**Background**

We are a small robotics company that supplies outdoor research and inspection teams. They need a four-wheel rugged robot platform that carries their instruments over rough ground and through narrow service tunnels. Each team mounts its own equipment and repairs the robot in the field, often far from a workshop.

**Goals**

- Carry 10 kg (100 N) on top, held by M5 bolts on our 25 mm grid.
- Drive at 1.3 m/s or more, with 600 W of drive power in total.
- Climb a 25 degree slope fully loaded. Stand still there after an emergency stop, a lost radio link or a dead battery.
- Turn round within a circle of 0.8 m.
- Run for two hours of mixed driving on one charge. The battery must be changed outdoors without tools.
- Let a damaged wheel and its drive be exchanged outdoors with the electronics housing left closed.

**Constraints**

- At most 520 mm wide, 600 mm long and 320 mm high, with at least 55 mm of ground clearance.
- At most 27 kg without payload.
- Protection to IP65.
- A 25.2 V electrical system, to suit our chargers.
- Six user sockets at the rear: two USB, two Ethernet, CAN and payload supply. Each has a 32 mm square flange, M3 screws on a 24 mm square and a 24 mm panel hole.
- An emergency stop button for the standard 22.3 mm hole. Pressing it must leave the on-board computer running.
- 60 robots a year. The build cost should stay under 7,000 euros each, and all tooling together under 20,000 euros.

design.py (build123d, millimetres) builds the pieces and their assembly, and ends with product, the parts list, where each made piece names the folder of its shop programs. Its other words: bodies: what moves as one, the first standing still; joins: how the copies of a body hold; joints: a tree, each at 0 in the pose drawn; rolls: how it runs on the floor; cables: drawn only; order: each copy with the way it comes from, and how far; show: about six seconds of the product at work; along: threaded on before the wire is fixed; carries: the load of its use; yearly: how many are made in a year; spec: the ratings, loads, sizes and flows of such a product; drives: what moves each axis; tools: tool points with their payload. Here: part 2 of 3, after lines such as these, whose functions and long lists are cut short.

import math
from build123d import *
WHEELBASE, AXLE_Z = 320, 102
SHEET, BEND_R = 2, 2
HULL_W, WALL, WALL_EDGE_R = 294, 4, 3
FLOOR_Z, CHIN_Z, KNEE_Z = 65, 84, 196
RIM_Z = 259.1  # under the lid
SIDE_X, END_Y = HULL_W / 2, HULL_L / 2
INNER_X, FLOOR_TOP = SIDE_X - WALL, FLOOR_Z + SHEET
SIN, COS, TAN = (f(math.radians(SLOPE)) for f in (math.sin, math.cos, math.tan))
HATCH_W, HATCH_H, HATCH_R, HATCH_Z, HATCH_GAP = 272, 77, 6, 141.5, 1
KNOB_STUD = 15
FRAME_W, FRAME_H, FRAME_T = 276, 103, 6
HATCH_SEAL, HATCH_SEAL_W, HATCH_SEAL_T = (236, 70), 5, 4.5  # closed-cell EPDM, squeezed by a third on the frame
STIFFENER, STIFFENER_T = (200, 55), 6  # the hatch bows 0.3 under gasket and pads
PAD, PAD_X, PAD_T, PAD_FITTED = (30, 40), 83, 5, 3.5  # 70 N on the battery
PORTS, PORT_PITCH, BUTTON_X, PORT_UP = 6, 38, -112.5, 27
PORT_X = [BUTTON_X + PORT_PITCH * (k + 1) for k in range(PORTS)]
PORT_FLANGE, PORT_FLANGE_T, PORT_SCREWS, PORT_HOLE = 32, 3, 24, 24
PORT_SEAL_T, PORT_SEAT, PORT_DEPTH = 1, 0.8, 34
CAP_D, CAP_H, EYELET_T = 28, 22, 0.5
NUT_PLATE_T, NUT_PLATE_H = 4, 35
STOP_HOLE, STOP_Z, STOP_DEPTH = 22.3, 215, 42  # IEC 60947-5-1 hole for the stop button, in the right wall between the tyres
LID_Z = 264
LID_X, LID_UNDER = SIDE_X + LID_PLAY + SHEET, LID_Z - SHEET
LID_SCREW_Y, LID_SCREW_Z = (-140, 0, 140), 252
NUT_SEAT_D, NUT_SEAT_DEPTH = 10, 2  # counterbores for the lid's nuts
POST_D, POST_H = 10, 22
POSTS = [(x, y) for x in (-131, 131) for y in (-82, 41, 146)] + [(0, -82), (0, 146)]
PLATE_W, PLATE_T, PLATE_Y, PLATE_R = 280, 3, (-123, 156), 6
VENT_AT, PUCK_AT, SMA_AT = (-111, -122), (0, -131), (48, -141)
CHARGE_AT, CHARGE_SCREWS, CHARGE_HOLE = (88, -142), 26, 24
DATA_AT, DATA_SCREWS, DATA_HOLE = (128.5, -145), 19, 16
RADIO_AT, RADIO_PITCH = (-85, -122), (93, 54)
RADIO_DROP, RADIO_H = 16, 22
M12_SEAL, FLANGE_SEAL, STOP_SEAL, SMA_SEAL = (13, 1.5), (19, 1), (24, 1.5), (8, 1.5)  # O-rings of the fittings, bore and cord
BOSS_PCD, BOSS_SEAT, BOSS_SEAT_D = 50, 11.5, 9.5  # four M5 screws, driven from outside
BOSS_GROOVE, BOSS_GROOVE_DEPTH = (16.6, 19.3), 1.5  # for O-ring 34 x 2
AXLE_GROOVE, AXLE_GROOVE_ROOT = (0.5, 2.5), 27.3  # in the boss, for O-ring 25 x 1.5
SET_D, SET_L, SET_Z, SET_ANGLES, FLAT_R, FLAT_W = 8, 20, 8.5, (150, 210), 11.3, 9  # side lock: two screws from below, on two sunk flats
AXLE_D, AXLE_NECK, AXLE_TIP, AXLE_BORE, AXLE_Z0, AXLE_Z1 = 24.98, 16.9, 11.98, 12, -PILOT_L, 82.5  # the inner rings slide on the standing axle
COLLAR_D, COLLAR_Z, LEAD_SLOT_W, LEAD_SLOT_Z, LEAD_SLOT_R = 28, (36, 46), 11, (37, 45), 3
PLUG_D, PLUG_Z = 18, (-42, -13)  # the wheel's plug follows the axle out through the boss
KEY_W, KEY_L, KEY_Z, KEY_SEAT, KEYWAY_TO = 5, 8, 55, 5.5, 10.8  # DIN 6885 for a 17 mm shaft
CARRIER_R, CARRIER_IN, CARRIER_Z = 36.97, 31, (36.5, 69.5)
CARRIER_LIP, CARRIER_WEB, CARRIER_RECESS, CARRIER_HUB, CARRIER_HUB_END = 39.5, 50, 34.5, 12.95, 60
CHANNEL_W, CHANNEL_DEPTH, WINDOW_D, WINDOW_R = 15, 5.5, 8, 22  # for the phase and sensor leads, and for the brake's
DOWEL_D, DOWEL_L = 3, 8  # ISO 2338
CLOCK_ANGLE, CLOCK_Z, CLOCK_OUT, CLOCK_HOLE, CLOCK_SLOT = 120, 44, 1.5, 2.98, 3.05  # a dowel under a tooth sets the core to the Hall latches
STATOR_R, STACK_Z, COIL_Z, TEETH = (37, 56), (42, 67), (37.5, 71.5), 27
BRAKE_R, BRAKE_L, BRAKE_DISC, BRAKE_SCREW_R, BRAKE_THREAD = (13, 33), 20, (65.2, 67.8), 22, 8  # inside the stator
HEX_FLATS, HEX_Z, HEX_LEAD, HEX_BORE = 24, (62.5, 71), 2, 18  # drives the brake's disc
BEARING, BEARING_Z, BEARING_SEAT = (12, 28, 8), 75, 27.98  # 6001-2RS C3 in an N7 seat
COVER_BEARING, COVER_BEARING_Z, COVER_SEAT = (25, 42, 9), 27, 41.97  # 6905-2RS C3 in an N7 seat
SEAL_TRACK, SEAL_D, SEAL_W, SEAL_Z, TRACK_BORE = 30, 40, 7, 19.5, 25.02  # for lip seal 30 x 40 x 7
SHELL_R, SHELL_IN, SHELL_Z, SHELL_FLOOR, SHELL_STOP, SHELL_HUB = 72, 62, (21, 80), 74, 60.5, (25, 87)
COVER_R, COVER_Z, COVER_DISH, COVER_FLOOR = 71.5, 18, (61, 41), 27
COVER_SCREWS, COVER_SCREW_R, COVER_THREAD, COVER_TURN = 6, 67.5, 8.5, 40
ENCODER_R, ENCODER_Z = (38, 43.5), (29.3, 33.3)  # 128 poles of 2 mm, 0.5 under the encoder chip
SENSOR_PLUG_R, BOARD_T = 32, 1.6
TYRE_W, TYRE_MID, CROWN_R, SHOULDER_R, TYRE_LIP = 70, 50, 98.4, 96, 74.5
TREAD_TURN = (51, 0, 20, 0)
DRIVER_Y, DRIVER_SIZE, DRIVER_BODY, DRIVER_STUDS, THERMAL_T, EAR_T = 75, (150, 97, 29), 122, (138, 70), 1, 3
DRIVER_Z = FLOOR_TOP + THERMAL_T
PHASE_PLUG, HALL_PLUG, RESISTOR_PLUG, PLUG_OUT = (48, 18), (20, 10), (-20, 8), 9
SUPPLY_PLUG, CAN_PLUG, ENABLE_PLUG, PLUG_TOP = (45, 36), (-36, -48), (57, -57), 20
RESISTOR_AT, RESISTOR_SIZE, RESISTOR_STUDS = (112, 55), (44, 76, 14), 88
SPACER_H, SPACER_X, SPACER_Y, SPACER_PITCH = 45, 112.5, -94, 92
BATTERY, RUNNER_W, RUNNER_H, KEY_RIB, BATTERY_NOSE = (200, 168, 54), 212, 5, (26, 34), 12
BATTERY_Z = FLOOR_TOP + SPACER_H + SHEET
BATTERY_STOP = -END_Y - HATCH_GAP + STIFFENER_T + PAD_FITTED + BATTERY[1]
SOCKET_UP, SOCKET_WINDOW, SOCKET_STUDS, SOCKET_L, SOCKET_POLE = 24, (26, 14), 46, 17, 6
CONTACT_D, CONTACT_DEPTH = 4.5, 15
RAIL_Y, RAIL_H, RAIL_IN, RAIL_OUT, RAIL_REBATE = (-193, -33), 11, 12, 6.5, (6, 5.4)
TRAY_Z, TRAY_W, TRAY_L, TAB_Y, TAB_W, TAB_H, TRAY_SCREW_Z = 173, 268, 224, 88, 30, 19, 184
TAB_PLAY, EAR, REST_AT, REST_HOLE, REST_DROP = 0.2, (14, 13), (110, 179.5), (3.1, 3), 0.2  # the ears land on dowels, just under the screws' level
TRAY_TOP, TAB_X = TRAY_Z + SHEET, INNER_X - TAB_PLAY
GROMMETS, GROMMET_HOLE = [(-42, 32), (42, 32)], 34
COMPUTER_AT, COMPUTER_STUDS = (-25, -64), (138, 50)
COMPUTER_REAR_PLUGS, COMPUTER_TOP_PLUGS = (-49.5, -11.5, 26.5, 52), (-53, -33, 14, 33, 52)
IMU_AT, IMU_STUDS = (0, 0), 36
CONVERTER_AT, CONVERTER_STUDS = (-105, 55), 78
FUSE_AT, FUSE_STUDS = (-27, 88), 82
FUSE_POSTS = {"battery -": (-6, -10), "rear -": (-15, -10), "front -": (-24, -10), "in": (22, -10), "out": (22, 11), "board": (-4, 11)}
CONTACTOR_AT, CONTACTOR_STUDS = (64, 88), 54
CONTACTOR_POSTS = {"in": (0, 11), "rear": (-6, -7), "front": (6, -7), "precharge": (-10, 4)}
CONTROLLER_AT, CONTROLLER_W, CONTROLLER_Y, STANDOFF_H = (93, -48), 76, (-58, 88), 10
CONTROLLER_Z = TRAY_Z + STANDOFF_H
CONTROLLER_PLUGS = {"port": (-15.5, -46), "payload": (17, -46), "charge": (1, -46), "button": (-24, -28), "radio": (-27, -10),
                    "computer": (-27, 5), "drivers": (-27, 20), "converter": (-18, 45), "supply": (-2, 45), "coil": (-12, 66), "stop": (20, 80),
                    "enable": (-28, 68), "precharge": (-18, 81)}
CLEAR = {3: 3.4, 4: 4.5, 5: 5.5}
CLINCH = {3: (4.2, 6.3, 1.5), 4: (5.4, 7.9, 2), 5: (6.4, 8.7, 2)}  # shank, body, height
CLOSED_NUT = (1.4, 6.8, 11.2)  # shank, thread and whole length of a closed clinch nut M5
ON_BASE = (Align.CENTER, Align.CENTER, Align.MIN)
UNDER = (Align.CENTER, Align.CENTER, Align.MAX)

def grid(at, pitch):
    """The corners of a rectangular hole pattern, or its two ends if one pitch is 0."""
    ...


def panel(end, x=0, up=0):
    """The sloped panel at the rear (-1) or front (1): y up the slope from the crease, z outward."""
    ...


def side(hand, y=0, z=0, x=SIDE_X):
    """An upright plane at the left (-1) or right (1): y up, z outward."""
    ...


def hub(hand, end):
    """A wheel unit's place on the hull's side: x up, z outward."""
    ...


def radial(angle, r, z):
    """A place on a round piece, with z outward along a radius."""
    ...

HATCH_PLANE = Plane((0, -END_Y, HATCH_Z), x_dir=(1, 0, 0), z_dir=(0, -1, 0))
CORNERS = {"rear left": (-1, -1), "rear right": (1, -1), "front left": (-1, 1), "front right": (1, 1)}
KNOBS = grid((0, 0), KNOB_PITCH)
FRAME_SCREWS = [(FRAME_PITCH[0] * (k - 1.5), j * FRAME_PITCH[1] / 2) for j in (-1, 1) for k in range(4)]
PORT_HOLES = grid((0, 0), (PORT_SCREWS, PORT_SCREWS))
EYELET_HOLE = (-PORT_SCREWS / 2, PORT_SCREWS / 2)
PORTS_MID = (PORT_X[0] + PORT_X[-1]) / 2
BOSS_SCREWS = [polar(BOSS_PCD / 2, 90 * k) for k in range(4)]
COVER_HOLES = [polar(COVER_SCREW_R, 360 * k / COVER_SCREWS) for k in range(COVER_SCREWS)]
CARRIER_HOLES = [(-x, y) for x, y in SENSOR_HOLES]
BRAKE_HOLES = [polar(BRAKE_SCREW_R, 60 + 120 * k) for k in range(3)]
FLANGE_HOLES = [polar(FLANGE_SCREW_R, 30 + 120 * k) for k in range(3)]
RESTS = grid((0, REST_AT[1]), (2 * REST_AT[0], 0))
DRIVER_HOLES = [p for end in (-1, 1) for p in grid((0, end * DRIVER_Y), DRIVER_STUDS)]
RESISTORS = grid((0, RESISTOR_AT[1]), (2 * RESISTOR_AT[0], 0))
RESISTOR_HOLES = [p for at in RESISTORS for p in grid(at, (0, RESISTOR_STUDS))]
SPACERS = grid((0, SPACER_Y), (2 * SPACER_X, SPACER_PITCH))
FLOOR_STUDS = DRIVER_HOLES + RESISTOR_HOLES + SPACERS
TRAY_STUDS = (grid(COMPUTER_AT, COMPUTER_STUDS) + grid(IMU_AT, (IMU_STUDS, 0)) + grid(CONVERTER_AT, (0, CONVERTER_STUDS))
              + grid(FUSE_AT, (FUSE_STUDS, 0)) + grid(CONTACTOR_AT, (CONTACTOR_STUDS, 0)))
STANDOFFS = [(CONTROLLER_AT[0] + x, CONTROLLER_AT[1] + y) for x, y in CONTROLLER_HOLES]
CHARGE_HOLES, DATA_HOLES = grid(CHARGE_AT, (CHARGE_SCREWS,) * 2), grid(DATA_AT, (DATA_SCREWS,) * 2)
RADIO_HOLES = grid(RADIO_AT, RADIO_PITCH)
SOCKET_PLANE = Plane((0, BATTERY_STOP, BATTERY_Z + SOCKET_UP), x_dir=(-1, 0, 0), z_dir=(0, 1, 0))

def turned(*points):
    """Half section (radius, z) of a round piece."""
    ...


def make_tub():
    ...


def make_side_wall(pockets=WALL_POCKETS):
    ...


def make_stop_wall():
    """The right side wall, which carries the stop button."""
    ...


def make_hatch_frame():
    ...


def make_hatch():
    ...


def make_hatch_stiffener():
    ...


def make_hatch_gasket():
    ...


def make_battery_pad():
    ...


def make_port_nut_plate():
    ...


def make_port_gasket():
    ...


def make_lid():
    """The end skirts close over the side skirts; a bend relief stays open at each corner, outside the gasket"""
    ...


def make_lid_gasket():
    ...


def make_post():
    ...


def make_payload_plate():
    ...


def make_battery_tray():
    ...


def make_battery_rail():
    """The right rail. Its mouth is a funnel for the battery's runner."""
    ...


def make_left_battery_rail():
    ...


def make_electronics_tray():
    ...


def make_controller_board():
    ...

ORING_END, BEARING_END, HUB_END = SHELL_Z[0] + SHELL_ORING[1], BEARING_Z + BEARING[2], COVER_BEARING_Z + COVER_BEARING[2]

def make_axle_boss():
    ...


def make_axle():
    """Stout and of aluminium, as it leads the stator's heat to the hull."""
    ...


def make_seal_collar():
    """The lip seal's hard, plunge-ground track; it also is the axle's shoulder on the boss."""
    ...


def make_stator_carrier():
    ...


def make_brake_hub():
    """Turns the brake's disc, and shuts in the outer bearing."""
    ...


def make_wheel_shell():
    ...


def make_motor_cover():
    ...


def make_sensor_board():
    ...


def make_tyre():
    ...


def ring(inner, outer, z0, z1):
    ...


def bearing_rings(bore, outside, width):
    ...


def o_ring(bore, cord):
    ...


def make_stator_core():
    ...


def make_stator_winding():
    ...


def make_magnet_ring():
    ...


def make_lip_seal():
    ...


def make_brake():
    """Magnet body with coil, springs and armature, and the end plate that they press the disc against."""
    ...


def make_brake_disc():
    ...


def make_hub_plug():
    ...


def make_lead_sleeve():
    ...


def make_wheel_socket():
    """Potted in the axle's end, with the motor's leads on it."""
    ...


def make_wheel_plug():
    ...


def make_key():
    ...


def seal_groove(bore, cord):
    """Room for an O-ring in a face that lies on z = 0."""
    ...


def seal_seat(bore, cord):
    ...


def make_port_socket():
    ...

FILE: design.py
def make_port_cap():
    foot = PORT_SEAT + PORT_FLANGE_T + 1.2
    with BuildPart() as cap:
        revolve(turned((12, foot), (CAP_D / 2 - 0.6, foot), (CAP_D / 2 - 0.6, foot + 3), (CAP_D / 2, foot + 4), (CAP_D / 2, CAP_H - 2.5),
                       (CAP_D / 2 - 3.5, CAP_H), (0, CAP_H), (0, 17), (12, 17)), Axis.Z)
        with BuildSketch(Plane.XY.offset(foot + 4)):  # grip flutes
            with PolarLocations(CAP_D / 2 + 3.6, 14):
                Circle(4)
        extrude(amount=CAP_H, mode=Mode.SUBTRACT)
        with BuildSketch(Plane.XY.offset(CAP_H)):
            Circle(9.8)
            with PolarLocations(12.6, 8, start_angle=22.5):
                Circle(4, mode=Mode.SUBTRACT)
        extrude(amount=0.8)
        revolve(turned((0, CAP_H), (2.5, CAP_H), (2.5, CAP_H + 4), (4.3, CAP_H + 4), (4.3, CAP_H + 6), (3.5, CAP_H + 6.8), (0, CAP_H + 7.2)), Axis.Z)
    return cap.part


def make_cap_chain():
    """Ball chain from a flange screw to the cap's stud, as it hangs."""
    face, stud, corner = PORT_SEAT + PORT_FLANGE_T, CAP_H + 3.2, PORT_SCREWS / 2
    hang = Spline((-19.3, 8.5, 5.6), (-19.8, -4, 3.4), (-19.3, -20, 2.6), (-15, -33.5, 2.8), (-9.5, -38.5, 3.6), (-4, -35.5, 8.5),
                  (-0.8, -24, 17.5), (0, -14, 24.3), (0, -7.5, stud + 1))
    links = 20
    balls = [hang @ (k / links) for k in range(links + 1)]
    with BuildPart() as chain:
        with BuildSketch(Plane.XY.offset(face)):
            with Locations((-corner, corner)):
                Circle(3.4)
            with Locations((-16.5, 10)):
                Rectangle(6, 3.4, rotation=25)
            with Locations((-corner, corner)):
                Circle(3.2 / 2, mode=Mode.SUBTRACT)
        extrude(amount=EYELET_T)
        with BuildSketch(Plane.XY.offset(stud)):
            Circle(4)
            with Locations((0, -4.5)):
                Rectangle(4.6, 5)
            Circle(2.5, mode=Mode.SUBTRACT)
        extrude(amount=EYELET_T)
        with Locations(balls[0]):
            Cylinder(2, 4.6, rotation=(90, 25, 0))
        with Locations(balls[-1]):
            Cylinder(2.2, 6, rotation=(0, 90, 0))
        wires = [Solid.make_cylinder(0.4, (b - a).length, Plane(a, z_dir=b - a)) for a, b in zip(balls, balls[1:])]
        with Locations(*balls[1:-1]):
            Sphere(1.4, rotation=(0, 60, 0))
        add(wires)
    return chain.part


def make_power_button():
    with BuildPart() as button:
        revolve(turned((0, -34), (6, -34), (6, -26), (9.5, -26), (9.5, 0), (11, 0), (11, 0.8), (9.6, 2), (8.6, 2), (8.6, 1.2),
                       (6.8, 1.2), (6.8, 2), (0, 2)), Axis.Z)
        add(seal_groove(*FLANGE_SEAL), mode=Mode.SUBTRACT)
    return button.part


def make_stop_button():
    with BuildPart() as button:
        revolve(turned((0, -STOP_DEPTH), (10.5, -STOP_DEPTH), (10.5, -14), (11, -14), (11, 0), (14.5, 0), (14.5, 7), (10, 9), (10, 15),
                       (19, 17), (19, 23), (14, 27), (0, 28)), Axis.Z)
        add(seal_groove(*STOP_SEAL), mode=Mode.SUBTRACT)
    return button.part


def make_star_knob():
    with BuildPart() as knob:
        with BuildSketch(Plane.XY.offset(8)) as star:
            Circle(10.5)
            with PolarLocations(13, 6):
                Circle(4.5, mode=Mode.SUBTRACT)
            fillet(star.vertices().filter_by(lambda v: math.hypot(v.X, v.Y) > 10), 2)
        extrude(amount=10)
        fillet(knob.edges().group_by(Axis.Z)[-1], 1)
        revolve(turned((0, -KNOB_STUD), (2, -KNOB_STUD), (2.5, 0.5 - KNOB_STUD), (2.5, 0), (5.5, 0), (6.5, 8), (0, 8)), Axis.Z)
    return knob.part


def make_vent():
    with BuildPart() as vent:
        with BuildSketch():
            RegularPolygon(17 / 2, 6, major_radius=False)
        extrude(amount=7)
        chamfer(vent.edges().group_by(Axis.Z)[-1], 0.6)
        with Locations((0, 0, 4.5)):
            with PolarLocations(8.5, 6, start_angle=30):
                Box(4, 5, 1.4, mode=Mode.SUBTRACT)
        Cylinder(6, 10, align=UNDER)
        add(seal_groove(*M12_SEAL), mode=Mode.SUBTRACT)
    return vent.part


def make_antenna():
    with BuildPart() as puck:
        Cylinder(24, 15, align=ON_BASE)
        fillet(puck.edges().group_by(Axis.Z)[-1], 1.5)
        Cylinder(6, 12, align=UNDER)
        add(seal_groove(*M12_SEAL), mode=Mode.SUBTRACT)
    return puck.part


def make_coaxial_socket():
    with BuildPart() as socket:
        revolve(turned((0, -14), (2.5, -14), (2.5, -SHEET - 2.5), (6.5, -SHEET - 2.5), (6.5, -SHEET), (6.35 / 2, -SHEET), (6.35 / 2, 9.5),
                       (2.7, 10), (2.7, 11), (2.2, 11), (2.2, 9), (0, 9)), Axis.Z)
        with Locations(Plane.XY.offset(-SHEET).rotated((180, 0, 0))):
            add(seal_groove(*SMA_SEAL), mode=Mode.SUBTRACT)
    return socket.part


def square_flange(size, screws, z):
    with BuildSketch(Plane.XY.offset(z)) as flange:
        RectangleRounded(size, size, 3)
        with GridLocations(screws, screws, 2, 2):
            Circle(3.2 / 2, mode=Mode.SUBTRACT)
    return flange.sketch


def make_charge_inlet():
    with BuildPart() as inlet:
        extrude(square_flange(34, CHARGE_SCREWS, 2), amount=4)
        with Locations(*[(x, y, 6) for x, y in grid((0, 0), (CHARGE_SCREWS,) * 2)]):
            Cylinder(3, 2, align=UNDER, mode=Mode.SUBTRACT)
        with BuildSketch(Plane.XZ.offset(17)):  # thumb scoop under the cap's tab
            Polygon((-7, 2.5), (7, 2.5), (10, 6), (-10, 6), align=None)
        extrude(amount=-2, mode=Mode.SUBTRACT)
        revolve(turned((0, -22), (6, -22), (11.7, -16), (11.7, 2), (14.8, 2), (14.8, 18), (12, 18), (12, 8), (0, 8)), Axis.Z)
    return inlet.part


def make_charge_gasket():
    with BuildPart() as gasket:
        extrude(square_flange(34, CHARGE_SCREWS, 0), amount=2)
        Hole(11.7)
    return gasket.part


def make_charge_cap():
    with BuildPart() as cap:
        revolve(turned((14.8, 9), (17, 9), (17, 19.5), (14, 21), (8, 21.6), (0, 21.8), (0, 18), (14.8, 18)), Axis.Z)
        with BuildSketch(Plane.XY.offset(18)):  # pull tab
            with Locations((0, -18)):
                RectangleRounded(11, 9, 2)
        extrude(amount=1.5)
    return cap.part


def make_data_socket():
    with BuildPart() as socket:
        extrude(square_flange(26, DATA_SCREWS, PORT_SEAT), amount=5.5 - PORT_SEAT)
        with Locations(*[(x, y, 5.5) for x, y in grid((0, 0), (DATA_SCREWS,) * 2)]):
            Cylinder(3, 2, align=UNDER, mode=Mode.SUBTRACT)
        revolve(turned((0, -20), (4.5, -20), (6, -15), (6, -4), (7.7, -4), (7.7, 1), (10, 1), (10, 8.5), (8, 8.5), (8, 3), (0, 3)), Axis.Z)
    return socket.part


def make_data_gasket():
    with BuildPart() as gasket:
        extrude(square_flange(26, DATA_SCREWS, PORT_SEAT - PORT_SEAL_T), amount=PORT_SEAL_T)
        Hole(7.7)
    return gasket.part


def make_data_cap():
    with BuildPart() as cap:
        revolve(turned((0, 5.5), (8, 5.5), (8, 8.5), (12.5, 8.5), (13.5, 10), (11.5, 12), (0, 12.5)), Axis.Z)
        with Locations((0, -12, 5.5)):  # strap
            Box(8, 3, 6, align=ON_BASE)
    return cap.part


# ======== Bought units inside the hull

def foot(width, length, pitch, hole=CLEAR[4]):
    """Mounting flange of a bought unit."""
    with BuildSketch() as flange:
        RectangleRounded(width, length, 3)
        with Locations(*grid((0, 0), pitch)):
            Circle(hole / 2, mode=Mode.SUBTRACT)
    return flange.sketch


def make_battery():
    width, length, height = BATTERY
    with BuildPart() as pack:
        Box(width, length, height, align=ON_BASE)
        fillet(pack.edges().filter_by(Axis.Y).group_by(Axis.Z)[-1], 5)
        chamfer(pack.faces().sort_by(Axis.Y)[-1].edges(), 2.5)
        tapered = [(0, -length / 2), (RUNNER_W / 2, -length / 2), (RUNNER_W / 2, length / 2 - BATTERY_NOSE), (width / 2 - 3, length / 2 - 2.5), (0, length / 2 - 2.5)]
        with BuildSketch():  # runners
            Polygon(*tapered, align=None)
            mirror(about=Plane.YZ)
        extrude(amount=RUNNER_H, dir=(0, 0, 1))
        with BuildSketch(Plane.XY.offset(KEY_RIB[0])):  # key rib, on the right only
            Polygon(*tapered, align=None)
        extrude(amount=KEY_RIB[1] - KEY_RIB[0])
        with Locations((0, length / 2, SOCKET_UP)):  # keyed plug
            Box(SOCKET_WINDOW[0] - 1, 16, SOCKET_WINDOW[1] - 1, mode=Mode.SUBTRACT)
            with GridLocations(2 * SOCKET_POLE, 0, 2, 1):
                Cylinder(CONTACT_D / 2, 2 * CONTACT_DEPTH + 2, rotation=(90, 0, 0), mode=Mode.SUBTRACT)
        with BuildSketch(Plane.YZ):  # finger grip, with a lip to pull by
            with Locations((-length / 2, height - 34)):
                Polygon((0, 0), (20, 0), (20, 30), (4, 30), (4, 20), (0, 20), align=None)
        extrude(amount=35, both=True, mode=Mode.SUBTRACT)
    return pack.part


def make_battery_socket():
    with BuildPart() as socket:
        extrude(foot(SOCKET_STUDS + 12, 20, (SOCKET_STUDS, 0)), amount=EAR_T)
        Box(SOCKET_WINDOW[0] - 2, SOCKET_WINDOW[1] - 2, SOCKET_L, align=ON_BASE)
        Box(SOCKET_WINDOW[0] - 2, SOCKET_WINDOW[1] - 2, SHEET + 7, align=UNDER)
        with GridLocations(2 * SOCKET_POLE, 0, 2, 1):
            Hole(CONTACT_D / 2)
    return socket.part


def make_battery_contact():
    with BuildPart() as pin:
        r, end = CONTACT_D / 2, SHEET + SOCKET_L
        revolve(turned((0, -CONTACT_DEPTH), (r - 1, -CONTACT_DEPTH), (r, 1.5 - CONTACT_DEPTH), (r, end), (0, end)), Axis.Z)
    return pin.part


def make_motor_driver():
    width, length, height = DRIVER_SIZE
    with BuildPart() as driver:
        extrude(foot(width, length, DRIVER_STUDS), amount=EAR_T)
        Box(DRIVER_BODY, length, height, align=ON_BASE)
        with Locations((0, 0, height)):
            with GridLocations(9, 0, 12, 1):
                Box(5, length, 4, align=UNDER, mode=Mode.SUBTRACT)
        for (x, z), size in ((PHASE_PLUG, (18, 10)), (HALL_PLUG, (16, 7))):
            with Locations(*[(k * x, (length + PLUG_OUT) / 2, z) for k in (-1, 1)]):
                Box(size[0], PLUG_OUT, size[1])
        with Locations(((DRIVER_BODY + PLUG_OUT) / 2, *RESISTOR_PLUG)):
            Box(PLUG_OUT, 14, 8)
        with Locations(*[(x, -(length + PLUG_OUT) / 2, PLUG_TOP) for x in SUPPLY_PLUG + CAN_PLUG + ENABLE_PLUG]):
            Box(8, PLUG_OUT, 14, align=UNDER)
    return driver.part


def make_thermal_pad():
    with BuildPart() as pad:
        extrude(foot(*DRIVER_SIZE[:2], DRIVER_STUDS), amount=THERMAL_T)
    return pad.part


def make_brake_resistor():
    width, length, height = RESISTOR_SIZE
    with BuildPart() as resistor:
        extrude(foot(width, RESISTOR_STUDS + 12, (0, RESISTOR_STUDS)), amount=EAR_T)
        Box(width, length, height, align=ON_BASE)
        with Locations((0, 0, height)):
            with GridLocations(6, 0, 6, 1):
                Box(3, length, 2, align=UNDER, mode=Mode.SUBTRACT)
    return resistor.part


def make_resistor_pad():
    with BuildPart() as pad:
        extrude(foot(RESISTOR_SIZE[0], RESISTOR_STUDS + 12, (0, RESISTOR_STUDS)), amount=THERMAL_T)
    return pad.part


def make_computer():
    with BuildPart() as computer:
        extrude(foot(150, 80, COMPUTER_STUDS), amount=EAR_T)
        Box(122, 80, 34, align=ON_BASE)
        with Locations((0, -8, 34)):
            with GridLocations(8, 0, 14, 1):
                Box(5, 64, 8, align=UNDER, mode=Mode.SUBTRACT)
        with Locations(*[(x, -44, 15) for x in COMPUTER_REAR_PLUGS]):
            Box(14, 8, 10)
        with Locations(*[(x, 33, 34) for x in COMPUTER_TOP_PLUGS]):
            Box(12, 8, 6, align=ON_BASE)
    return computer.part


def make_inertial_sensor():
    with BuildPart() as sensor:
        extrude(foot(IMU_STUDS + 12, 22, (IMU_STUDS, 0)), amount=EAR_T)
        Box(22, 22, 14, align=ON_BASE)
        Box(10, 6, 19, align=ON_BASE)
    return sensor.part


def make_converter():
    with BuildPart() as converter:
        extrude(foot(50, CONVERTER_STUDS + 12, (0, CONVERTER_STUDS)), amount=EAR_T)
        Box(50, 62, 24, align=ON_BASE)
        with Locations((0, 0, 24)):
            with GridLocations(0, 7, 1, 5):
                Box(50, 4, 5, align=UNDER, mode=Mode.SUBTRACT)
            with GridLocations(0, 48, 1, 2):
                Box(12, 8, 6, align=ON_BASE)
    return converter.part


def make_fuse_block():
    with BuildPart() as block:
        extrude(foot(FUSE_STUDS + 12, 40, (FUSE_STUDS, 0)), amount=EAR_T)
        Box(64, 40, 18, align=ON_BASE)
        with Locations(*FUSE_POSTS.values()):
            Cylinder(3.8, 26, align=ON_BASE)
        with Locations((FUSE_POSTS["in"][0], 0, 18), (8, 11, 18)):  # main and branch fuse
            Box(12, 10, 5, align=ON_BASE)
    return block.part


def make_contactor():
    with BuildPart() as contactor:
        extrude(foot(CONTACTOR_STUDS + 12, 38, (CONTACTOR_STUDS, 0)), amount=EAR_T)
        Cylinder(18, 32, align=ON_BASE)
        with Locations(*CONTACTOR_POSTS.values()):
            Cylinder(3.8, 39, align=ON_BASE)
        with Locations((15, -13, 0)):  # coil plug
            Box(9, 9, 26, align=ON_BASE)
    return contactor.part


def make_radio():
    with BuildPart() as radio:
        with BuildSketch():
            with GridLocations(0, RADIO_PITCH[1], 1, 2):
                add(foot(RADIO_PITCH[0] + 10, 10, (RADIO_PITCH[0], 0), CLEAR[5]))
        extrude(amount=-EAR_T)
        Box(76, 56, RADIO_H, align=UNDER)
        with Locations((38, -9, -12), (38, 3, -12)):  # coaxial plugs
            Cylinder(4, 16, rotation=(0, 90, 0))
        with Locations((0, 28, -14), (22, 28, -14)):
            Box(13, 14, 9)
    return radio.part


def make_grommet():
    hole = GROMMET_HOLE / 2
    with BuildPart() as grommet:
        revolve(turned((hole - 3, -2), (hole + 2, -2), (hole + 2, 0), (hole, 0), (hole, SHEET), (hole + 2, SHEET), (hole + 2, SHEET + 2), (hole - 3, SHEET + 2)), Axis.Z)
    return grommet.part


# ======== Standard fasteners

def shank(d, length, z=0):
    return [(0, -length), (0.4 * d, -length), (d / 2, -length + 0.1 * d), (d / 2, z)]


def socket_screw(outline, key, depth):
    with BuildPart() as screw:
        revolve(turned(*outline), Axis.Z)
        with BuildSketch(Plane.XY.offset(outline[-1][1])):
            RegularPolygon(key / 2, 6, major_radius=False)
        extrude(amount=-depth, mode=Mode.SUBTRACT)
    return screw.part


def cap_screw(d, length):
    head, key = {3: (5.5, 2.5), 4: (7, 3), 5: (8.5, 4)}[d]
    return socket_screw(shank(d, length) + [(head / 2, 0), (head / 2, 0.9 * d), (0.45 * head, d), (0, d)], key, 0.55 * d)


def button_screw(length):
    return socket_screw(shank(4, length) + [(3.8, 0), (3.8, 0.35), (3.1, 1.35), (1.7, 2.2), (0, 2.2)], 2.5, 1.3)


def sunk_screw(d, length):
    return socket_screw(shank(d, length, -0.62 * d) + [(1.12 * d, 0), (0, 0)], {3: 2, 4: 2.5}[d], 0.42 * d)


def make_set_screw():
    return socket_screw(shank(SET_D, SET_L) + [(0, 0)], 4, 5)


def make_dowel():
    with BuildPart() as dowel:
        Cylinder(DOWEL_D / 2, DOWEL_L, align=ON_BASE)
        chamfer(dowel.edges().filter_by(GeomType.CIRCLE), 0.3)
    return dowel.part


def pan_screw(length):
    with BuildPart() as screw:
        revolve(turned(*shank(3, length), (2.8, 0), (2.8, 1.1), (2.4, 1.9), (1.6, 2.4), (0, 2.4)), Axis.Z)
        with BuildSketch(Plane.XY.offset(2.4)):
            Rectangle(3, 0.7)
            Rectangle(0.7, 3)
        extrude(amount=-1.4, mode=Mode.SUBTRACT)
    return screw.part


def hexagon(flats, height, bore):
    with BuildPart() as part:
        with BuildSketch():
            RegularPolygon(flats / 2, 6, major_radius=False)
            Circle(bore / 2, mode=Mode.SUBTRACT)
        extrude(amount=height)
    return part.part


def nylon_nut(d, flats, body, height):
    with BuildPart() as nut:
        add(hexagon(flats, body, d))
        revolve(turned((d / 2, body), (0.47 * flats, body), (0.4 * flats, height), (d / 2, height)), Axis.Z)
    return nut.part


def make_closed_nut():
    (hole, body, height), (sunk, depth, length) = CLINCH[5], CLOSED_NUT
    with BuildPart() as nut:
        revolve(turned((2.5, -sunk), (hole / 2, -sunk), (hole / 2, 0), (body / 2, 0), (body / 2, height), (3, height), (3, length - sunk),
                       (0, length - sunk), (0, depth - sunk + 2), (2.1, depth - sunk + 1), (2.5, depth - sunk)), Axis.Z)
    return nut.part


def clinch_nut(d):
    hole, body, height = CLINCH[d]
    with BuildPart() as nut:
        revolve(turned((d / 2, -0.9), (hole / 2, -0.9), (hole / 2, 0), (body / 2, 0), (body / 2, height), (d / 2, height)), Axis.Z)
    return nut.part


def make_stud():
    with BuildPart() as stud:
        revolve(turned((0, 0), (2, 0), (2, 11.5), (1.55, 12), (0, 12)), Axis.Z)
    return stud.part


# ======== Wiring

def lead(d, colour, *corners):
    """A cable that runs straight from corner to corner, with bends of a little over three diameters."""
    points, radius = [Vector(p) for p in corners], 3.1 * d
    ways = [(b - a).normalized() for a, b in zip(points, points[1:])]
    stations = [(points[0], ways[0])]
    for corner, a, b in zip(points[1:], ways, ways[1:]):
        half = math.radians(a.get_angle(b)) / 2
        run = radius * math.tan(half)
        stations += [(corner - a * run, a), (corner + (b - a).normalized() * radius * (1 / math.cos(half) - 1), (a + b).normalized()), (corner + b * run, b)]
    stations.append((points[-1], ways[-1]))
    return {"d": d, "finish": f"{colour} rubber", "through": [["hull", [round(v, 2) for v in p], [round(v, 4) for v in way]] for p, way in stations]}


def arch(a, b, z):
    return a, (*a[:2], z), (*b[:2], z), b


def on_tray(at, place, height):
    return at[0] + place[0], at[1] + place[1], TRAY_TOP + height


def motor_leads(hand, end):
    """From winding, sensor board and brake through the axle to its socket; from the plug, in a loop that lets it out through the boss, to the driver."""
    plane, y, socket = hub(hand, end), end * WHEELBASE / 2, AXLE_Z0 + 10
    plug_x, plug_y, phases = hand * (SIDE_X + PLUG_Z[0]), end * (DRIVER_Y + DRIVER_SIZE[1] / 2 + PLUG_OUT), COIL_Z[0] + 2.9
    inside = [(2.2, "orange", [(STATOR_R[0] + 1, k, phases), (2.4, k, phases), (2.4, k, socket)]) for k in (-2.4, 0, 2.4)]
    inside += [(3, "grey", [(3 - SENSOR_PLUG_R, 0, CARRIER_Z[0] + 2.3), (-2.3, 0, 43.2), (-2.3, 0, socket)]),
               (2, "brown", [(WINDOW_R, 0, CARRIER_WEB), (WINDOW_R, 0, 43.6), (0.3, 0, 43.6), (0.3, 0, socket)])]
    for d, colour, corners in inside:
        yield lead(d, colour, *[plane.from_local_coords(p) for p in corners])
    for d, colour, up, turn, far, low, (x, z) in ((5, "orange", 2.5, 86, 194, 104, PHASE_PLUG), (4, "grey", -3.5, 88, 187, 84, HALL_PLUG)):
        yield lead(d, colour, (plug_x, y, AXLE_Z + up), (hand * turn, y, AXLE_Z + up), (hand * turn, end * far, low), (hand * x, end * far, low),
                   (hand * x, plug_y, DRIVER_Z + z))

def wiring():
    fuse = {name: on_tray(FUSE_AT, p, 26) for name, p in FUSE_POSTS.items()}
    contactor = {name: on_tray(CONTACTOR_AT, p, 39) for name, p in CONTACTOR_POSTS.items()}
    board = {name: (CONTROLLER_AT[0] + x, CONTROLLER_AT[1] + y, CONTROLLER_Z + BOARD_T) for name, (x, y) in CONTROLLER_PLUGS.items()}
    rear = [on_tray(COMPUTER_AT, (x, -48), 15) for x in COMPUTER_REAR_PLUGS]
    top = [on_tray(COMPUTER_AT, (x, 33), 40) for x in COMPUTER_TOP_PLUGS]
    converter = [on_tray(CONVERTER_AT, (0, y), 30) for y in (24, -24)]
    radio_z = LID_UNDER - RADIO_DROP
    coax = [(RADIO_AT[0] + 46, RADIO_AT[1] + y, radio_z - 12) for y in (-9, 3)]
    radio = [(RADIO_AT[0] + x, RADIO_AT[1] + 35, radio_z - 14) for x in (0, 22)]
    pole_y, pole_z, rise_y = BATTERY_STOP + SHEET + SOCKET_L, BATTERY_Z + SOCKET_UP, GROMMETS[0][1]

    def driver(end, x, z=DRIVER_Z + PLUG_TOP):
        return end * x, end * (DRIVER_Y - (DRIVER_SIZE[1] + PLUG_OUT) / 2), z

    def behind(end, x, up, depth, run):
        return [panel(end, x, up).from_local_coords((0, 0, -z)) for z in (depth, depth + run)]

    def rise(x, z0, z1, post, y=rise_y):
        return (x, y, z0), (x, y, z1), (*post[:2], z1), post

    def port(k, run):
        return behind(-1, PORT_X[k], PORT_UP, PORT_DEPTH, run)

    def onto(plug, z):
        return (*plug[:2], z), plug

    (plus, minus), (can_a, can_b), (enable_a, enable_b) = SUPPLY_PLUG, CAN_PLUG, ENABLE_PLUG
    chopper_x, chopper_y, chopper_z = DRIVER_BODY / 2 + PLUG_OUT, DRIVER_Y + RESISTOR_PLUG[0], DRIVER_Z + RESISTOR_PLUG[1]
    return [
        *[cable for corner in CORNERS.values() for cable in motor_leads(*corner)],
        # Battery, 6 mm2
        lead(5, "red", (SOCKET_POLE, pole_y, pole_z), (SOCKET_POLE, 4, pole_z), *rise(33, pole_z, 218, fuse["in"])),
        lead(5, "black", (-SOCKET_POLE, pole_y, pole_z), (-SOCKET_POLE, 4, pole_z), *rise(-33, pole_z, 218, fuse["battery -"])),
        lead(5, "red", *arch(fuse["out"], contactor["in"], 231)),
        # Drivers, 4 mm2
        lead(4, "red", driver(-1, plus), driver(-1, plus, 103), (-36, 6, 108), *rise(42, 124, 228, contactor["rear"])),
        lead(4, "red", driver(1, plus), driver(1, plus, 110), *rise(51, 140, 228, contactor["front"])),
        lead(4, "black", driver(-1, minus), driver(-1, minus, 116), *rise(-42, 150, 218, fuse["rear -"])),
        lead(4, "black", driver(1, minus), driver(1, minus, 103), *rise(-51, 112, 218, fuse["front -"])),
        # Brake resistors
        lead(4, "white", (chopper_x, chopper_y, chopper_z), (RESISTOR_AT[0] - RESISTOR_SIZE[0] / 2, chopper_y, chopper_z)),
        lead(4, "white", (-chopper_x, -chopper_y, chopper_z), (-98, -chopper_y, chopper_z), (-98, RESISTOR_AT[1] - RESISTOR_SIZE[1] / 2, chopper_z)),
        # Enable and brake supply, precharge
        lead(3, "violet", driver(1, enable_a), driver(1, enable_a, 100), (42, 41, 122), (42, 41, 212), (board["enable"][0], 41, 212),
             *onto(board["enable"], 212)),
        lead(3, "violet", *arch(driver(-1, enable_a), driver(1, enable_b), 99)),
        lead(3, "violet", *arch(board["precharge"], contactor["precharge"], 240)),
        # CAN
        lead(3, "green", driver(-1, can_b), driver(-1, can_b, 120), *rise(42, 150, 208, board["drivers"], y=23)),
        lead(3, "green", *arch(driver(-1, can_a), driver(1, can_a), 99)),
        # Controller board
        lead(4, "red", *arch(fuse["board"], board["supply"], 240)),
        lead(3, "yellow", *arch(on_tray(CONTACTOR_AT, (15, -13), 26), board["coil"], 214)),
        lead(3, "yellow", (board["stop"][0], 10.5, STOP_Z), *onto(board["stop"], STOP_Z)),
        lead(4, "red", *behind(-1, BUTTON_X, PORT_UP, 34, 14), (BUTTON_X, -126, 209), (56, -122, 209), *onto(board["button"], 209)),
        lead(4, "red", *arch(board["converter"], converter[0], 248)),
        lead(4, "yellow", *arch(converter[1], top[0], 229)),
        lead(3, "grey", *arch(top[4], board["computer"], 226)),
        lead(3, "grey", *arch(top[2], on_tray(IMU_AT, (0, 0), 19), 226)),
        # Rear ports: USB, USB, Ethernet, Ethernet, CAN, payload supply
        *[lead(4, "blue", *port(k, 8), (rear[k][0], -126, rear[k][2]), rear[k]) for k in range(4)],
        lead(3, "green", *port(4, 8), *onto(board["port"], 205)),
        lead(4, "red", *port(5, 8), *onto(board["payload"], 208)),
        # Lid, with loops that let it rise 100 before a plug is pulled
        lead(4, "red", (*CHARGE_AT, LID_Z - 22), (*CHARGE_AT, 219), (125, -100, 219), (125, -28, 219), (board["charge"][0], -28, 219),
             *onto(board["charge"], 219)),
        lead(4, "blue", (*DATA_AT, LID_Z - 20), (*DATA_AT, 226), (118, -80, 236), *onto(top[3], 236)),
        lead(2.5, "black", (*PUCK_AT, LID_Z - 12), (*PUCK_AT, coax[1][2]), (-22, *coax[1][1:]), coax[1]),
        lead(2.5, "black", (*SMA_AT, LID_Z - 14), (*SMA_AT, coax[0][2]), (-22, *coax[0][1:]), coax[0]),
        lead(4, "blue", radio[0], (radio[0][0], -76, radio[0][2]), (radio[0][0], -45, 240), (radio[0][0], 20, 240), (top[1][0], 20, 240),
             *onto(top[1], 240)),
        lead(3, "grey", radio[1], (radio[1][0], -72, radio[1][2]), (20, -104, 222), (board["radio"][0], -104, 222), *onto(board["radio"], 222)),
    ]


if __name__ == "__main__":
    HUBS = [hub(*corner).location for corner in CORNERS.values()]
    ROTORS = [place * Rot(0, 0, COVER_TURN) for place in HUBS]
    PORT_PLACES = [panel(-1, x, PORT_UP).location for x in PORT_X]
    BUTTON, STOP = panel(-1, BUTTON_X, PORT_UP).location, side(1, z=STOP_Z).location
    HATCH, SOCKET, FLIP = HATCH_PLANE.location, SOCKET_PLANE.location, Rot(0, 180, 0)
    HANDS, PLATE_Z, RADIO_Z = (-1, 1), LID_Z + POST_H, LID_UNDER - RADIO_DROP

    boss, axle, seal_collar, carrier, brake_hub = make_axle_boss(), make_axle(), make_seal_collar(), make_stator_carrier(), make_brake_hub()
    shell, cover, tyre, sensor_board = make_wheel_shell(), make_motor_cover(), make_tyre(), make_sensor_board()
    core, winding, magnets, lip_seal, key = make_stator_core(), make_stator_winding(), make_magnet_ring(), make_lip_seal(), make_key()
    brake, brake_disc, hub_plug, wheel_socket, wheel_plug = make_brake(), make_brake_disc(), make_hub_plug(), make_wheel_socket(), make_wheel_plug()
    (inner_ring, outer_ring), (cover_inner_ring, cover_outer_ring) = bearing_rings(*BEARING), bearing_rings(*COVER_BEARING)
    wave_washer, encoder_ring = ring(6.1, 8.4, 0, BEARING_Z - SHELL_FLOOR), ring(*ENCODER_R, *ENCODER_Z)
    boss_o_ring, cover_o_ring, axle_o_ring, set_screw, dowel = o_ring(34, 2), o_ring(124, 1.5), o_ring(25, 1.5), make_set_screw(), make_dowel()
    port_gasket, port_socket, port_cap, chain = make_port_gasket(), make_port_socket(), make_port_cap(), make_cap_chain()
    post, knob, driver, thermal_pad, grommet = make_post(), make_star_knob(), make_motor_driver(), make_thermal_pad(), make_grommet()
    resistor, resistor_pad, lead_sleeve = make_brake_resistor(), make_resistor_pad(), make_lead_sleeve()
    contact, m12_seal = make_battery_contact(), o_ring(*M12_SEAL)
    stud, lock_nut, m12_nut, washer, standoff = make_stud(), nylon_nut(4, 7, 3.2, 5), hexagon(18, 6, 12), ring(2.65, 5, 0, 1), ring(1.5, 2.1, 0, STANDOFF_H)
    bed_spacer, radio_spacer = hexagon(7, SPACER_H, 4), hexagon(8, RADIO_DROP, 5)
    clinch_m3, clinch_m4, closed_nut, pad = clinch_nut(3), clinch_nut(4), make_closed_nut(), make_battery_pad()
    m3x8, m4x20, m5x8, m5x20 = cap_screw(3, 8), cap_screw(4, 20), cap_screw(5, 8), cap_screw(5, 20)
    button_m4x10, sunk_m3x8, sunk_m4x10, pan_m3x8, pan_m3x10 = button_screw(10), sunk_screw(3, 8), sunk_screw(4, 10), pan_screw(8), pan_screw(10)

    assembly = Compound(children=[
        Location() * make_tub(),  # Tub-1
        side(-1, x=INNER_X).location * make_side_wall(),  # Side wall-1
        side(1, x=INNER_X).location * make_stop_wall(),  # Stop wall-1
        HATCH * Pos(0, 0, -SHEET - FRAME_T) * make_hatch_frame(),  # Hatch frame-1
        HATCH * Pos(0, 0, HATCH_GAP) * make_hatch(),  # Hatch-1
        HATCH * Pos(0, 0, HATCH_GAP - HATCH_SEAL_T) * make_hatch_gasket(),  # Hatch gasket-1
        HATCH * Pos(0, 0, HATCH_GAP - STIFFENER_T) * make_hatch_stiffener(),  # Hatch stiffener-1
        *[HATCH * Pos(hand * PAD_X, 0, HATCH_GAP - STIFFENER_T - PAD_T) * pad for hand in HANDS],  # Battery pad
        *[HATCH * Pos(p) * washer for p in KNOBS],  # Stop washer
        *[HATCH * Pos(*p, HATCH_GAP + SHEET) * knob for p in KNOBS],  # Star knob
        panel(-1, PORTS_MID, PORT_UP).location * Pos(0, 0, -SHEET - NUT_PLATE_T) * make_port_nut_plate(),  # Port nut plate-1
        *[place * port_gasket for place in PORT_PLACES],  # Port gasket
        *[place * port_socket for place in PORT_PLACES],  # Port socket
        *[place * port_cap for place in PORT_PLACES],  # Port cap
        *[place * chain for place in PORT_PLACES],  # Cap chain
        BUTTON * make_power_button(),  # Power button-1
        BUTTON * seal_seat(*FLANGE_SEAL) * o_ring(*FLANGE_SEAL),  # Flange O-ring-1
        BUTTON * Pos(0, 0, -SHEET - 3) * hexagon(22, 3, 19),  # Power button nut-1
        STOP * make_stop_button(),  # Stop button-1
        STOP * seal_seat(*STOP_SEAL) * o_ring(*STOP_SEAL),  # Stop button O-ring-1
        STOP * Pos(0, 0, -WALL - 5) * hexagon(27, 5, 22),  # Stop button nut-1

        *[place * boss for place in HUBS],  # Axle boss
        *[place * Pos(0, 0, BOSS_GROOVE_DEPTH / 2) * boss_o_ring for place in HUBS],  # Boss O-ring
        *[place * Pos(*p, BOSS_SEAT) * m5x20 for place in HUBS for p in BOSS_SCREWS],  # Screw M5x20
        *[place * radial(angle, FLAT_R + SET_L, SET_Z).location * set_screw for place in HUBS for angle in SET_ANGLES],  # Set screw M8x20
        *[place * axle for place in HUBS],  # Axle
        *[place * Pos(0, 0, sum(AXLE_GROOVE) / 2) * axle_o_ring for place in HUBS],  # Axle O-ring
        *[place * seal_collar for place in HUBS],  # Seal collar
        *[place * lead_sleeve for place in HUBS],  # Lead sleeve
        *[place * wheel_socket for place in HUBS],  # Wheel socket
        *[place * wheel_plug for place in HUBS],  # Wheel plug
        *[place * Pos(KEY_SEAT, 0, KEY_Z) * key for place in HUBS],  # Key
        *[place * carrier for place in HUBS],  # Stator carrier
        *[place * radial(CLOCK_ANGLE, STATOR_R[0] + CLOCK_OUT - DOWEL_L, CLOCK_Z).location * dowel for place in HUBS],  # Dowel
        *[place * brake for place in HUBS],  # Brake
        *[place * core for place in HUBS],  # Stator core
        *[place * winding for place in HUBS],  # Stator winding
        *[place * Pos(0, 0, CARRIER_Z[0]) * FLIP * sensor_board for place in HUBS],  # Sensor board
        *[place * Pos(*p, CARRIER_Z[0] - BOARD_T) * FLIP * m3x8 for place in HUBS for p in CARRIER_HOLES],  # Screw M3x8
        *[place * Pos(0, 0, SHELL_FLOOR) * wave_washer for place in HUBS],  # Wave washer
        *[place * Pos(0, 0, BEARING_Z) * inner_ring for place in HUBS],  # Bearing inner ring
        *[place * Pos(0, 0, BEARING_Z) * outer_ring for place in HUBS],  # Bearing outer ring
        *[place * Pos(0, 0, COVER_BEARING_Z) * cover_inner_ring for place in HUBS],  # Cover bearing inner ring
        *[place * Pos(0, 0, COVER_BEARING_Z) * cover_outer_ring for place in HUBS],  # Cover bearing outer ring
        *[place * shell for place in ROTORS],  # Wheel shell
        *[place * Pos(0, 0, SHELL_HUB[1]) * hub_plug for place in ROTORS],  # Hub plug
        *[place * brake_hub for place in ROTORS],  # Brake hub
        *[place * brake_disc for place in ROTORS],  # Brake disc
        *[place * Pos(*p, HEX_Z[1]) * FLIP * sunk_m3x8 for place in ROTORS for p in FLANGE_HOLES],  # Sunk screw M3x8
        *[place * magnets for place in ROTORS],  # Magnet ring
        *[place * Pos(0, 0, TYRE_MID) * Rot(0, 0, turn) * tyre for place, turn in zip(HUBS, TREAD_TURN)],  # Tyre
        *[place * Pos(0, 0, ORING_END - 0.75) * cover_o_ring for place in ROTORS],  # Cover O-ring
        *[place * cover for place in ROTORS],  # Motor cover
        *[place * Pos(0, 0, SEAL_Z) * lip_seal for place in ROTORS],  # Lip seal
        *[place * encoder_ring for place in ROTORS],  # Encoder ring
        *[place * Pos(*p, COVER_Z) * FLIP * button_m4x10 for place in ROTORS for p in COVER_HOLES],  # Button screw M4x10

        *[Pos(0, end * DRIVER_Y, FLOOR_TOP) * thermal_pad for end in (-1, 1)],  # Thermal pad
        *[Pos(0, end * DRIVER_Y, DRIVER_Z) * Rot(0, 0, 90 - 90 * end) * driver for end in (-1, 1)],  # Motor driver
        *[Pos(*p, FLOOR_TOP) * resistor_pad for p in RESISTORS],  # Resistor pad
        *[Pos(*p, DRIVER_Z) * resistor for p in RESISTORS],  # Brake resistor
        *[Pos(*p, FLOOR_TOP) * bed_spacer for p in SPACERS],  # Tray spacer
        Pos(0, 0, BATTERY_Z - SHEET) * make_battery_tray(),  # Battery tray-1
        Pos(SPACER_X, 0, BATTERY_Z) * make_battery_rail(),  # Battery rail-1
        Pos(-SPACER_X, 0, BATTERY_Z) * make_left_battery_rail(),  # Left battery rail-1
        *[Pos(*p, BATTERY_Z + RAIL_H) * m4x20 for p in SPACERS],  # Screw M4x20
        SOCKET * Pos(0, 0, SHEET) * make_battery_socket(),  # Battery socket-1
        *[SOCKET * Pos(hand * SOCKET_POLE, 0, 0) * contact for hand in HANDS],  # Battery contact
        Pos(0, BATTERY_STOP - BATTERY[1] / 2, BATTERY_Z) * make_battery(),  # Battery-1
        Pos(0, 0, TRAY_Z) * make_electronics_tray(),  # Electronics tray-1
        *[Pos(*p, TRAY_Z) * grommet for p in GROMMETS],  # Grommet
        Pos(*COMPUTER_AT, TRAY_TOP) * make_computer(),  # Computer-1
        Pos(*IMU_AT, TRAY_TOP) * make_inertial_sensor(),  # Inertial sensor-1
        Pos(*CONVERTER_AT, TRAY_TOP) * make_converter(),  # Converter-1
        Pos(*FUSE_AT, TRAY_TOP) * make_fuse_block(),  # Fuse block-1
        Pos(*CONTACTOR_AT, TRAY_TOP) * make_contactor(),  # Contactor-1
        *[Pos(*p, TRAY_Z) * standoff for p in STANDOFFS],  # Standoff
        Pos(*CONTROLLER_AT, CONTROLLER_Z) * make_controller_board(),  # Controller board-1
        *[Pos(*p, CONTROLLER_Z + BOARD_T) * m3x8 for p in STANDOFFS],  # Screw M3x8
        *[Pos(*p, FLOOR_Z) * stud for p in FLOOR_STUDS],  # Stud
        *[Pos(*p, TRAY_Z) * stud for p in TRAY_STUDS],  # Stud
        *[SOCKET * Pos(p) * stud for p in grid((0, 0), (SOCKET_STUDS, 0))],  # Stud
        *[Pos(*p, DRIVER_Z + EAR_T) * lock_nut for p in DRIVER_HOLES + RESISTOR_HOLES],  # Lock nut
        *[Pos(*p, TRAY_TOP + EAR_T) * lock_nut for p in TRAY_STUDS],  # Lock nut
        *[SOCKET * Pos(*p, SHEET + EAR_T) * lock_nut for p in grid((0, 0), (SOCKET_STUDS, 0))],  # Lock nut
        *[side(hand, end * TAB_Y, TRAY_SCREW_Z, TAB_X - SHEET).location * FLIP * clinch_m4 for hand in HANDS for end in (-1, 1)],  # Clinch nut M4
        *[side(hand, *p, INNER_X + REST_HOLE[1] - DOWEL_L).location * dowel for hand in HANDS for p in RESTS],  # Dowel
        *[side(hand, end * TAB_Y, TRAY_SCREW_Z).location * sunk_m4x10 for hand in HANDS for end in (-1, 1)],  # Sunk screw M4x10

        Location() * make_lid(),  # Lid-1
        Pos(0, 0, RIM_Z) * make_lid_gasket(),  # Lid gasket-1
        *[side(hand, y, LID_SCREW_Z, INNER_X + NUT_SEAT_DEPTH).location * FLIP * closed_nut for hand in HANDS for y in LID_SCREW_Y],  # Closed nut M5
        *[HATCH * Pos(*p, -SHEET - FRAME_T) * FLIP * closed_nut for p in KNOBS],  # Closed nut M5
        *[place * Pos(*p, -WALL) * FLIP * closed_nut for place in HUBS for p in BOSS_SCREWS],  # Closed nut M5
        *[HATCH * Pos(p) * m5x8 for p in FRAME_SCREWS],  # Screw M5x8
        *[side(hand, y, LID_SCREW_Z, LID_X).location * m5x8 for hand in HANDS for y in LID_SCREW_Y],  # Screw M5x8
        *[Pos(*p, LID_Z) * post for p in POSTS],  # Post
        *[Pos(*p, LID_UNDER) * FLIP * button_m4x10 for p in POSTS],  # Button screw M4x10
        *[place * Pos(*p, COLLAR_Z[1]) * FLIP * button_m4x10 for place in HUBS for p in BRAKE_HOLES],  # Button screw M4x10
        Pos(0, 0, PLATE_Z) * make_payload_plate(),  # Payload plate-1
        *[Pos(*p, PLATE_Z + PLATE_T) * sunk_m4x10 for p in POSTS],  # Sunk screw M4x10
        Pos(*VENT_AT, LID_Z) * make_vent(),  # Vent-1
        Pos(*PUCK_AT, LID_Z) * make_antenna(),  # Antenna-1
        *[Pos(*p, LID_Z) * seal_seat(*M12_SEAL) * m12_seal for p in (VENT_AT, PUCK_AT)],  # Stud O-ring
        *[Pos(*p, LID_UNDER) * FLIP * m12_nut for p in (VENT_AT, PUCK_AT)],  # Thin nut M12
        Pos(*SMA_AT, LID_Z) * make_coaxial_socket(),  # Coaxial socket-1
        Pos(*SMA_AT, LID_UNDER) * FLIP * seal_seat(*SMA_SEAL) * o_ring(*SMA_SEAL),  # Coaxial O-ring-1
        Pos(*SMA_AT, LID_Z) * hexagon(8, 3, 6.35),  # Coaxial nut-1
        Pos(*CHARGE_AT, LID_Z) * make_charge_inlet(),  # Charge inlet-1
        Pos(*CHARGE_AT, LID_Z) * make_charge_gasket(),  # Charge inlet gasket-1
        Pos(*CHARGE_AT, LID_Z) * make_charge_cap(),  # Charge inlet cap-1
        Pos(*DATA_AT, LID_Z) * make_data_socket(),  # Data socket-1
        Pos(*DATA_AT, LID_Z) * make_data_gasket(),  # Data socket gasket-1
        Pos(*DATA_AT, LID_Z) * make_data_cap(),  # Data socket cap-1
        *[Pos(*p, LID_UNDER) * FLIP * clinch_m3 for p in CHARGE_HOLES + DATA_HOLES],  # Clinch nut M3
        *[place * Pos(*p, PORT_SEAT + PORT_FLANGE_T + EYELET_T * (p == EYELET_HOLE)) * pan_m3x10 for place in PORT_PLACES for p in PORT_HOLES],  # Pan screw M3x10
        *[Pos(*p, LID_Z + 4) * pan_m3x8 for p in CHARGE_HOLES],  # Pan screw M3x8
        *[Pos(*p, LID_Z + 3.5) * pan_m3x8 for p in DATA_HOLES],  # Pan screw M3x8
        *[Pos(*p, RADIO_Z) * radio_spacer for p in RADIO_HOLES],  # Radio spacer
        Pos(*RADIO_AT, RADIO_Z) * make_radio(),  # Radio-1
        *[Pos(*p, LID_Z) * m5x8 for p in RADIO_HOLES],  # Screw M5x8
        *[Pos(*p, RADIO_Z - EAR_T) * FLIP * m5x8 for p in RADIO_HOLES],  # Screw M5x8
    ])


# ======== The product

WHITE, SLATE = "#e6e2e2 paint", "#2b3946 paint"
ALU_SHEET, ALU_BAR, ALU_HARD = "aluminium 5052-H32", "aluminium 6061-T6", "aluminium 7075-T6"
UP, DOWN, FRONT, REAR = [0, 0, 1], [0, 0, -1], [0, 1, 0], [0, -1, 0]
PANEL_OUT = [0, -COS, SIN]
MOTOR = "frameless outer-rotor motor 124 x 25, 24 V 150 W, class F, 27 teeth, 30 magnets"
BRAKE = "spring-applied power-off brake 66 x 20, 6 N m, 24 V 12 W to release, 3 W to hold open"
WHEEL_PLUG = "keyed push-pull connector 18, 105 C, 3 contacts of 20 A and 10 of 2 A"
COVER_BALLS = "ball bearing 6905-2RS C3 25x42x9"
PORT = "flanged IP67 panel socket 32 x 32 with screw cap and ball chain"
INLET = "flanged IP67 charging inlet 34 x 34, 30 V 10 A, with gasket and cap"
DATA = "flanged IP67 data socket 26 x 26 with gasket and cap"
DOCK = "keyed two-pole blind-mate socket 60 V 45 A"
WHEELS = {name: k + 1 for k, name in enumerate(CORNERS)}
WALLS = {-1: "Side wall-1", 1: "Stop wall-1"}


def copies(piece, first, last=None):
    return [f"{piece}-{k}" for k in range(first, (last or first) + 1)]


def made(name, material, finish):
    return {name: {"folder": name.lower().replace(" ", "_"), "material": material, "finish": finish}}


def bought(name, what, finish, material, grams, *threads, **more):
    return {name: {"bought": what, "finish": finish, "material": material, "grams": grams, **({"threads": list(threads)} if threads else {}), **more}}


def standard(name, what, finish="stainless steel"):
    return {name: {"bought": what, "finish": finish}}


def thread(male, d, pitch, z0, z1):
    return {"male": male, "d": d, "pitch": pitch, "from": [0, 0, z0], "to": [0, 0, z1]}


def put(names, way=None, travel=30, **more):
    return {"put": [names] if isinstance(names, str) else names, **({"from": way, "travel": travel} if way else {}), **more}


def lowered(names, first, over=0):
    """Comes down through the open top, moves along the hull by over, and then onto its place against first."""
    return put(names, path=[first, *([[0, over, 0]] if over else []), [0, 0, 220]])


def wall_nuts(hand):
    """The closed nuts in a wall: for the lid and for both axle bosses."""
    lid = copies("Closed nut M5", 1, 3) if hand < 0 else copies("Closed nut M5", 4, 6)
    return lid + [nut for name, k in WHEELS.items() if CORNERS[name][0] == hand for nut in copies("Closed nut M5", 4 * k + 7, 4 * k + 10)]


def wall_dowels(hand):
    return copies("Dowel", 6 + hand, 7 + hand)


def boss_steps(k, hand, end):
    """The boss goes on in thermal paste, on a patch of wall that is left bare."""
    out, inward = [hand, 0, 0], [-hand, 0, 0]
    return [{"group": f"boss {k}", "steps": [put(f"Axle boss-{k}"), put(f"Boss O-ring-{k}", inward, 15), put(f"Axle O-ring-{k}", in_place="opened")]},
            put(f"@boss {k}", out, 20), put(copies("Screw M5x20", 4 * k - 3, 4 * k), out, 40)]


def wheel_steps(k, hand, end):
    """A wheel is built and tested aside. It is plugged in, pushed into its boss in thermal paste and locked, all from outside the hull."""
    out, inward = [hand, 0, 0], [-hand, 0, 0]

    def outward(angle):
        return [round(v, 4) for v in Plane(hub(hand, end).location * radial(angle, 0, 0).location).z_dir]

    return [
        {"group": f"stator {k}", "steps": [
            put(f"Axle-{k}"), put(f"Lead sleeve-{k}", UP, 35), put(f"Key-{k}", UP, 15),
            put(f"Stator carrier-{k}", out, 50), put(f"Dowel-{k}", outward(CLOCK_ANGLE), 15),
            put([f"Brake-{k}", f"Brake disc-{k}"], out, 40), put(copies("Button screw M4x10", 3 * k + 30, 3 * k + 32), inward, 70),
            put([f"Stator core-{k}", f"Stator winding-{k}"], inward, 90), put(f"Sensor board-{k}", inward, 55),
            put(copies("Screw M3x8", 2 * k - 1, 2 * k), inward, 20), put([f"Wheel socket-{k}", f"Wheel plug-{k}"], inward, 15), put(f"Wave washer-{k}", out, 20)]},
        {"group": f"cover {k}", "steps": [
            put(f"Motor cover-{k}"), put(f"Lip seal-{k}", out, 25), put([f"Cover bearing inner ring-{k}", f"Cover bearing outer ring-{k}"], out, 20),
            put(f"Encoder ring-{k}", out, 25)]},
        {"group": f"wheel {k}", "steps": [
            put(f"Wheel shell-{k}"), put([f"Bearing inner ring-{k}", f"Bearing outer ring-{k}"], inward, 70), put(f"Brake hub-{k}", inward, 60),
            put(copies("Sunk screw M3x8", 3 * k - 2, 3 * k), inward, 65), put(f"Magnet ring-{k}", inward, 55), put(f"Tyre-{k}", inward, 75),
            put(f"@stator {k}", inward, 70),  # on a 12 mm rod that is screwed to the axle's tip and runs in the outer bearing
            put(f"Hub plug-{k}", out, 10), put(f"Cover O-ring-{k}", inward, 70), put(f"@cover {k}", inward, 85),
            put(copies("Button screw M4x10", 6 * k - 5, 6 * k), inward, 20), put(f"Seal collar-{k}", inward, 75)]},
        put(f"@wheel {k}", out, 75),
        *[put(f"Set screw M8x20-{2 * k - 1 + i}", outward(angle), 110) for i, angle in enumerate(SET_ANGLES)],  # 10 N m
    ]


def wheel_joins(k):
    """The bearings' outer rings turn under the load: they are pressed in with retaining compound."""
    return [[f"{a}-{k}", f"{b}-{k}", how] for a, b, how in (
        ("Stator carrier", "Axle", "press"), ("Dowel", "Stator carrier", "press"), ("Stator core", "Stator carrier", "glue"),
        ("Magnet ring", "Wheel shell", "glue"), ("Tyre", "Wheel shell", "glue"), ("Hub plug", "Wheel shell", "glue"),
        ("Lip seal", "Motor cover", "press"), ("Encoder ring", "Motor cover", "glue"), ("Seal collar", "Axle", "glue"), ("Wheel socket", "Axle", "glue"),
        ("Lead sleeve", "Axle", "glue"), ("Cover bearing outer ring", "Motor cover", "press"), ("Bearing outer ring", "Wheel shell", "press"))]


def joined(names, other, how):
    return [[name, other, how] for name in names]


product = {
    "name": "Four-wheel robot platform",
    "yearly": 60,
    "pieces": {
        **made("Tub", ALU_SHEET, WHITE), **made("Side wall", ALU_SHEET, WHITE), **made("Stop wall", ALU_SHEET, WHITE), **made("Hatch", ALU_SHEET, WHITE),
        **made("Hatch frame", ALU_BAR, "aluminium"), **made("Hatch stiffener", ALU_BAR, "aluminium"), **made("Port nut plate", ALU_BAR, "aluminium"),
        **made("Hatch gasket", "foam", "black foam"), **made("Battery pad", "foam", "black foam"),
        **made("Port gasket", "silicone", "grey rubber"),
        **made("Lid", ALU_SHEET, SLATE), **made("Post", ALU_BAR, SLATE), **made("Payload plate", ALU_SHEET, SLATE),
        **made("Battery tray", ALU_SHEET, "aluminium"), **made("Battery rail", "PA12", "white plastic"), **made("Left battery rail", "PA12", "white plastic"),
        **made("Electronics tray", ALU_SHEET, "aluminium"),
        **made("Controller board", "FR4", "green plastic"), **made("Sensor board", "FR4", "green plastic"),
        **made("Axle boss", ALU_BAR, "aluminium"), **made("Seal collar", "stainless steel 420", "stainless steel"),
        **made("Axle", ALU_HARD, "aluminium"), **made("Stator carrier", ALU_BAR, "aluminium"), **made("Brake hub", ALU_HARD, "aluminium"),
        **made("Wheel shell", ALU_BAR, "black paint"), **made("Motor cover", ALU_BAR, "black paint"),
        **made("Tyre", "rubber NR", "black rubber"),

        **bought("Stator core", MOTOR, "steel", "electrical steel M400-50A", 570),
        **bought("Stator winding", MOTOR, "copper", "copper", 290),
        **bought("Magnet ring", MOTOR, "nickel", "mild steel S235", 400),
        **bought("Brake", BRAKE, "zinc steel", "mild steel S235", 345,
                 *[{**thread(False, 4, 0.7, 0, 0), "from": [*p, CARRIER_WEB], "to": [*p, CARRIER_WEB + BRAKE_THREAD]} for p in BRAKE_HOLES]),
        **bought("Brake disc", BRAKE, "dark grey plastic", "phenolic laminate", 15),
        **bought("Encoder ring", "axial multipole magnet ring 76 x 87 x 4, 128 poles of 2 mm", "dark grey plastic", "ferrite", 21),
        **bought("Lip seal", "shaft seal DIN 3760 AS 30x40x7 NBR, two lips", "black rubber", "rubber NBR", 8),
        **bought("Wave washer", "bearing preload wave washer 12.2 x 16.8, 2 free, 60 N at 1", "steel", "spring steel", 0.5),
        **bought("Wheel socket", WHEEL_PLUG, "black plastic", "PBT-GF30 V0", 7), **bought("Wheel plug", WHEEL_PLUG, "black plastic", "PBT-GF30 V0", 11),
        **bought("Lead sleeve", "insulating sleeve 10 x 0.4, silicone on glass braid, 200 C", "white rubber", "silicone", 0.5),
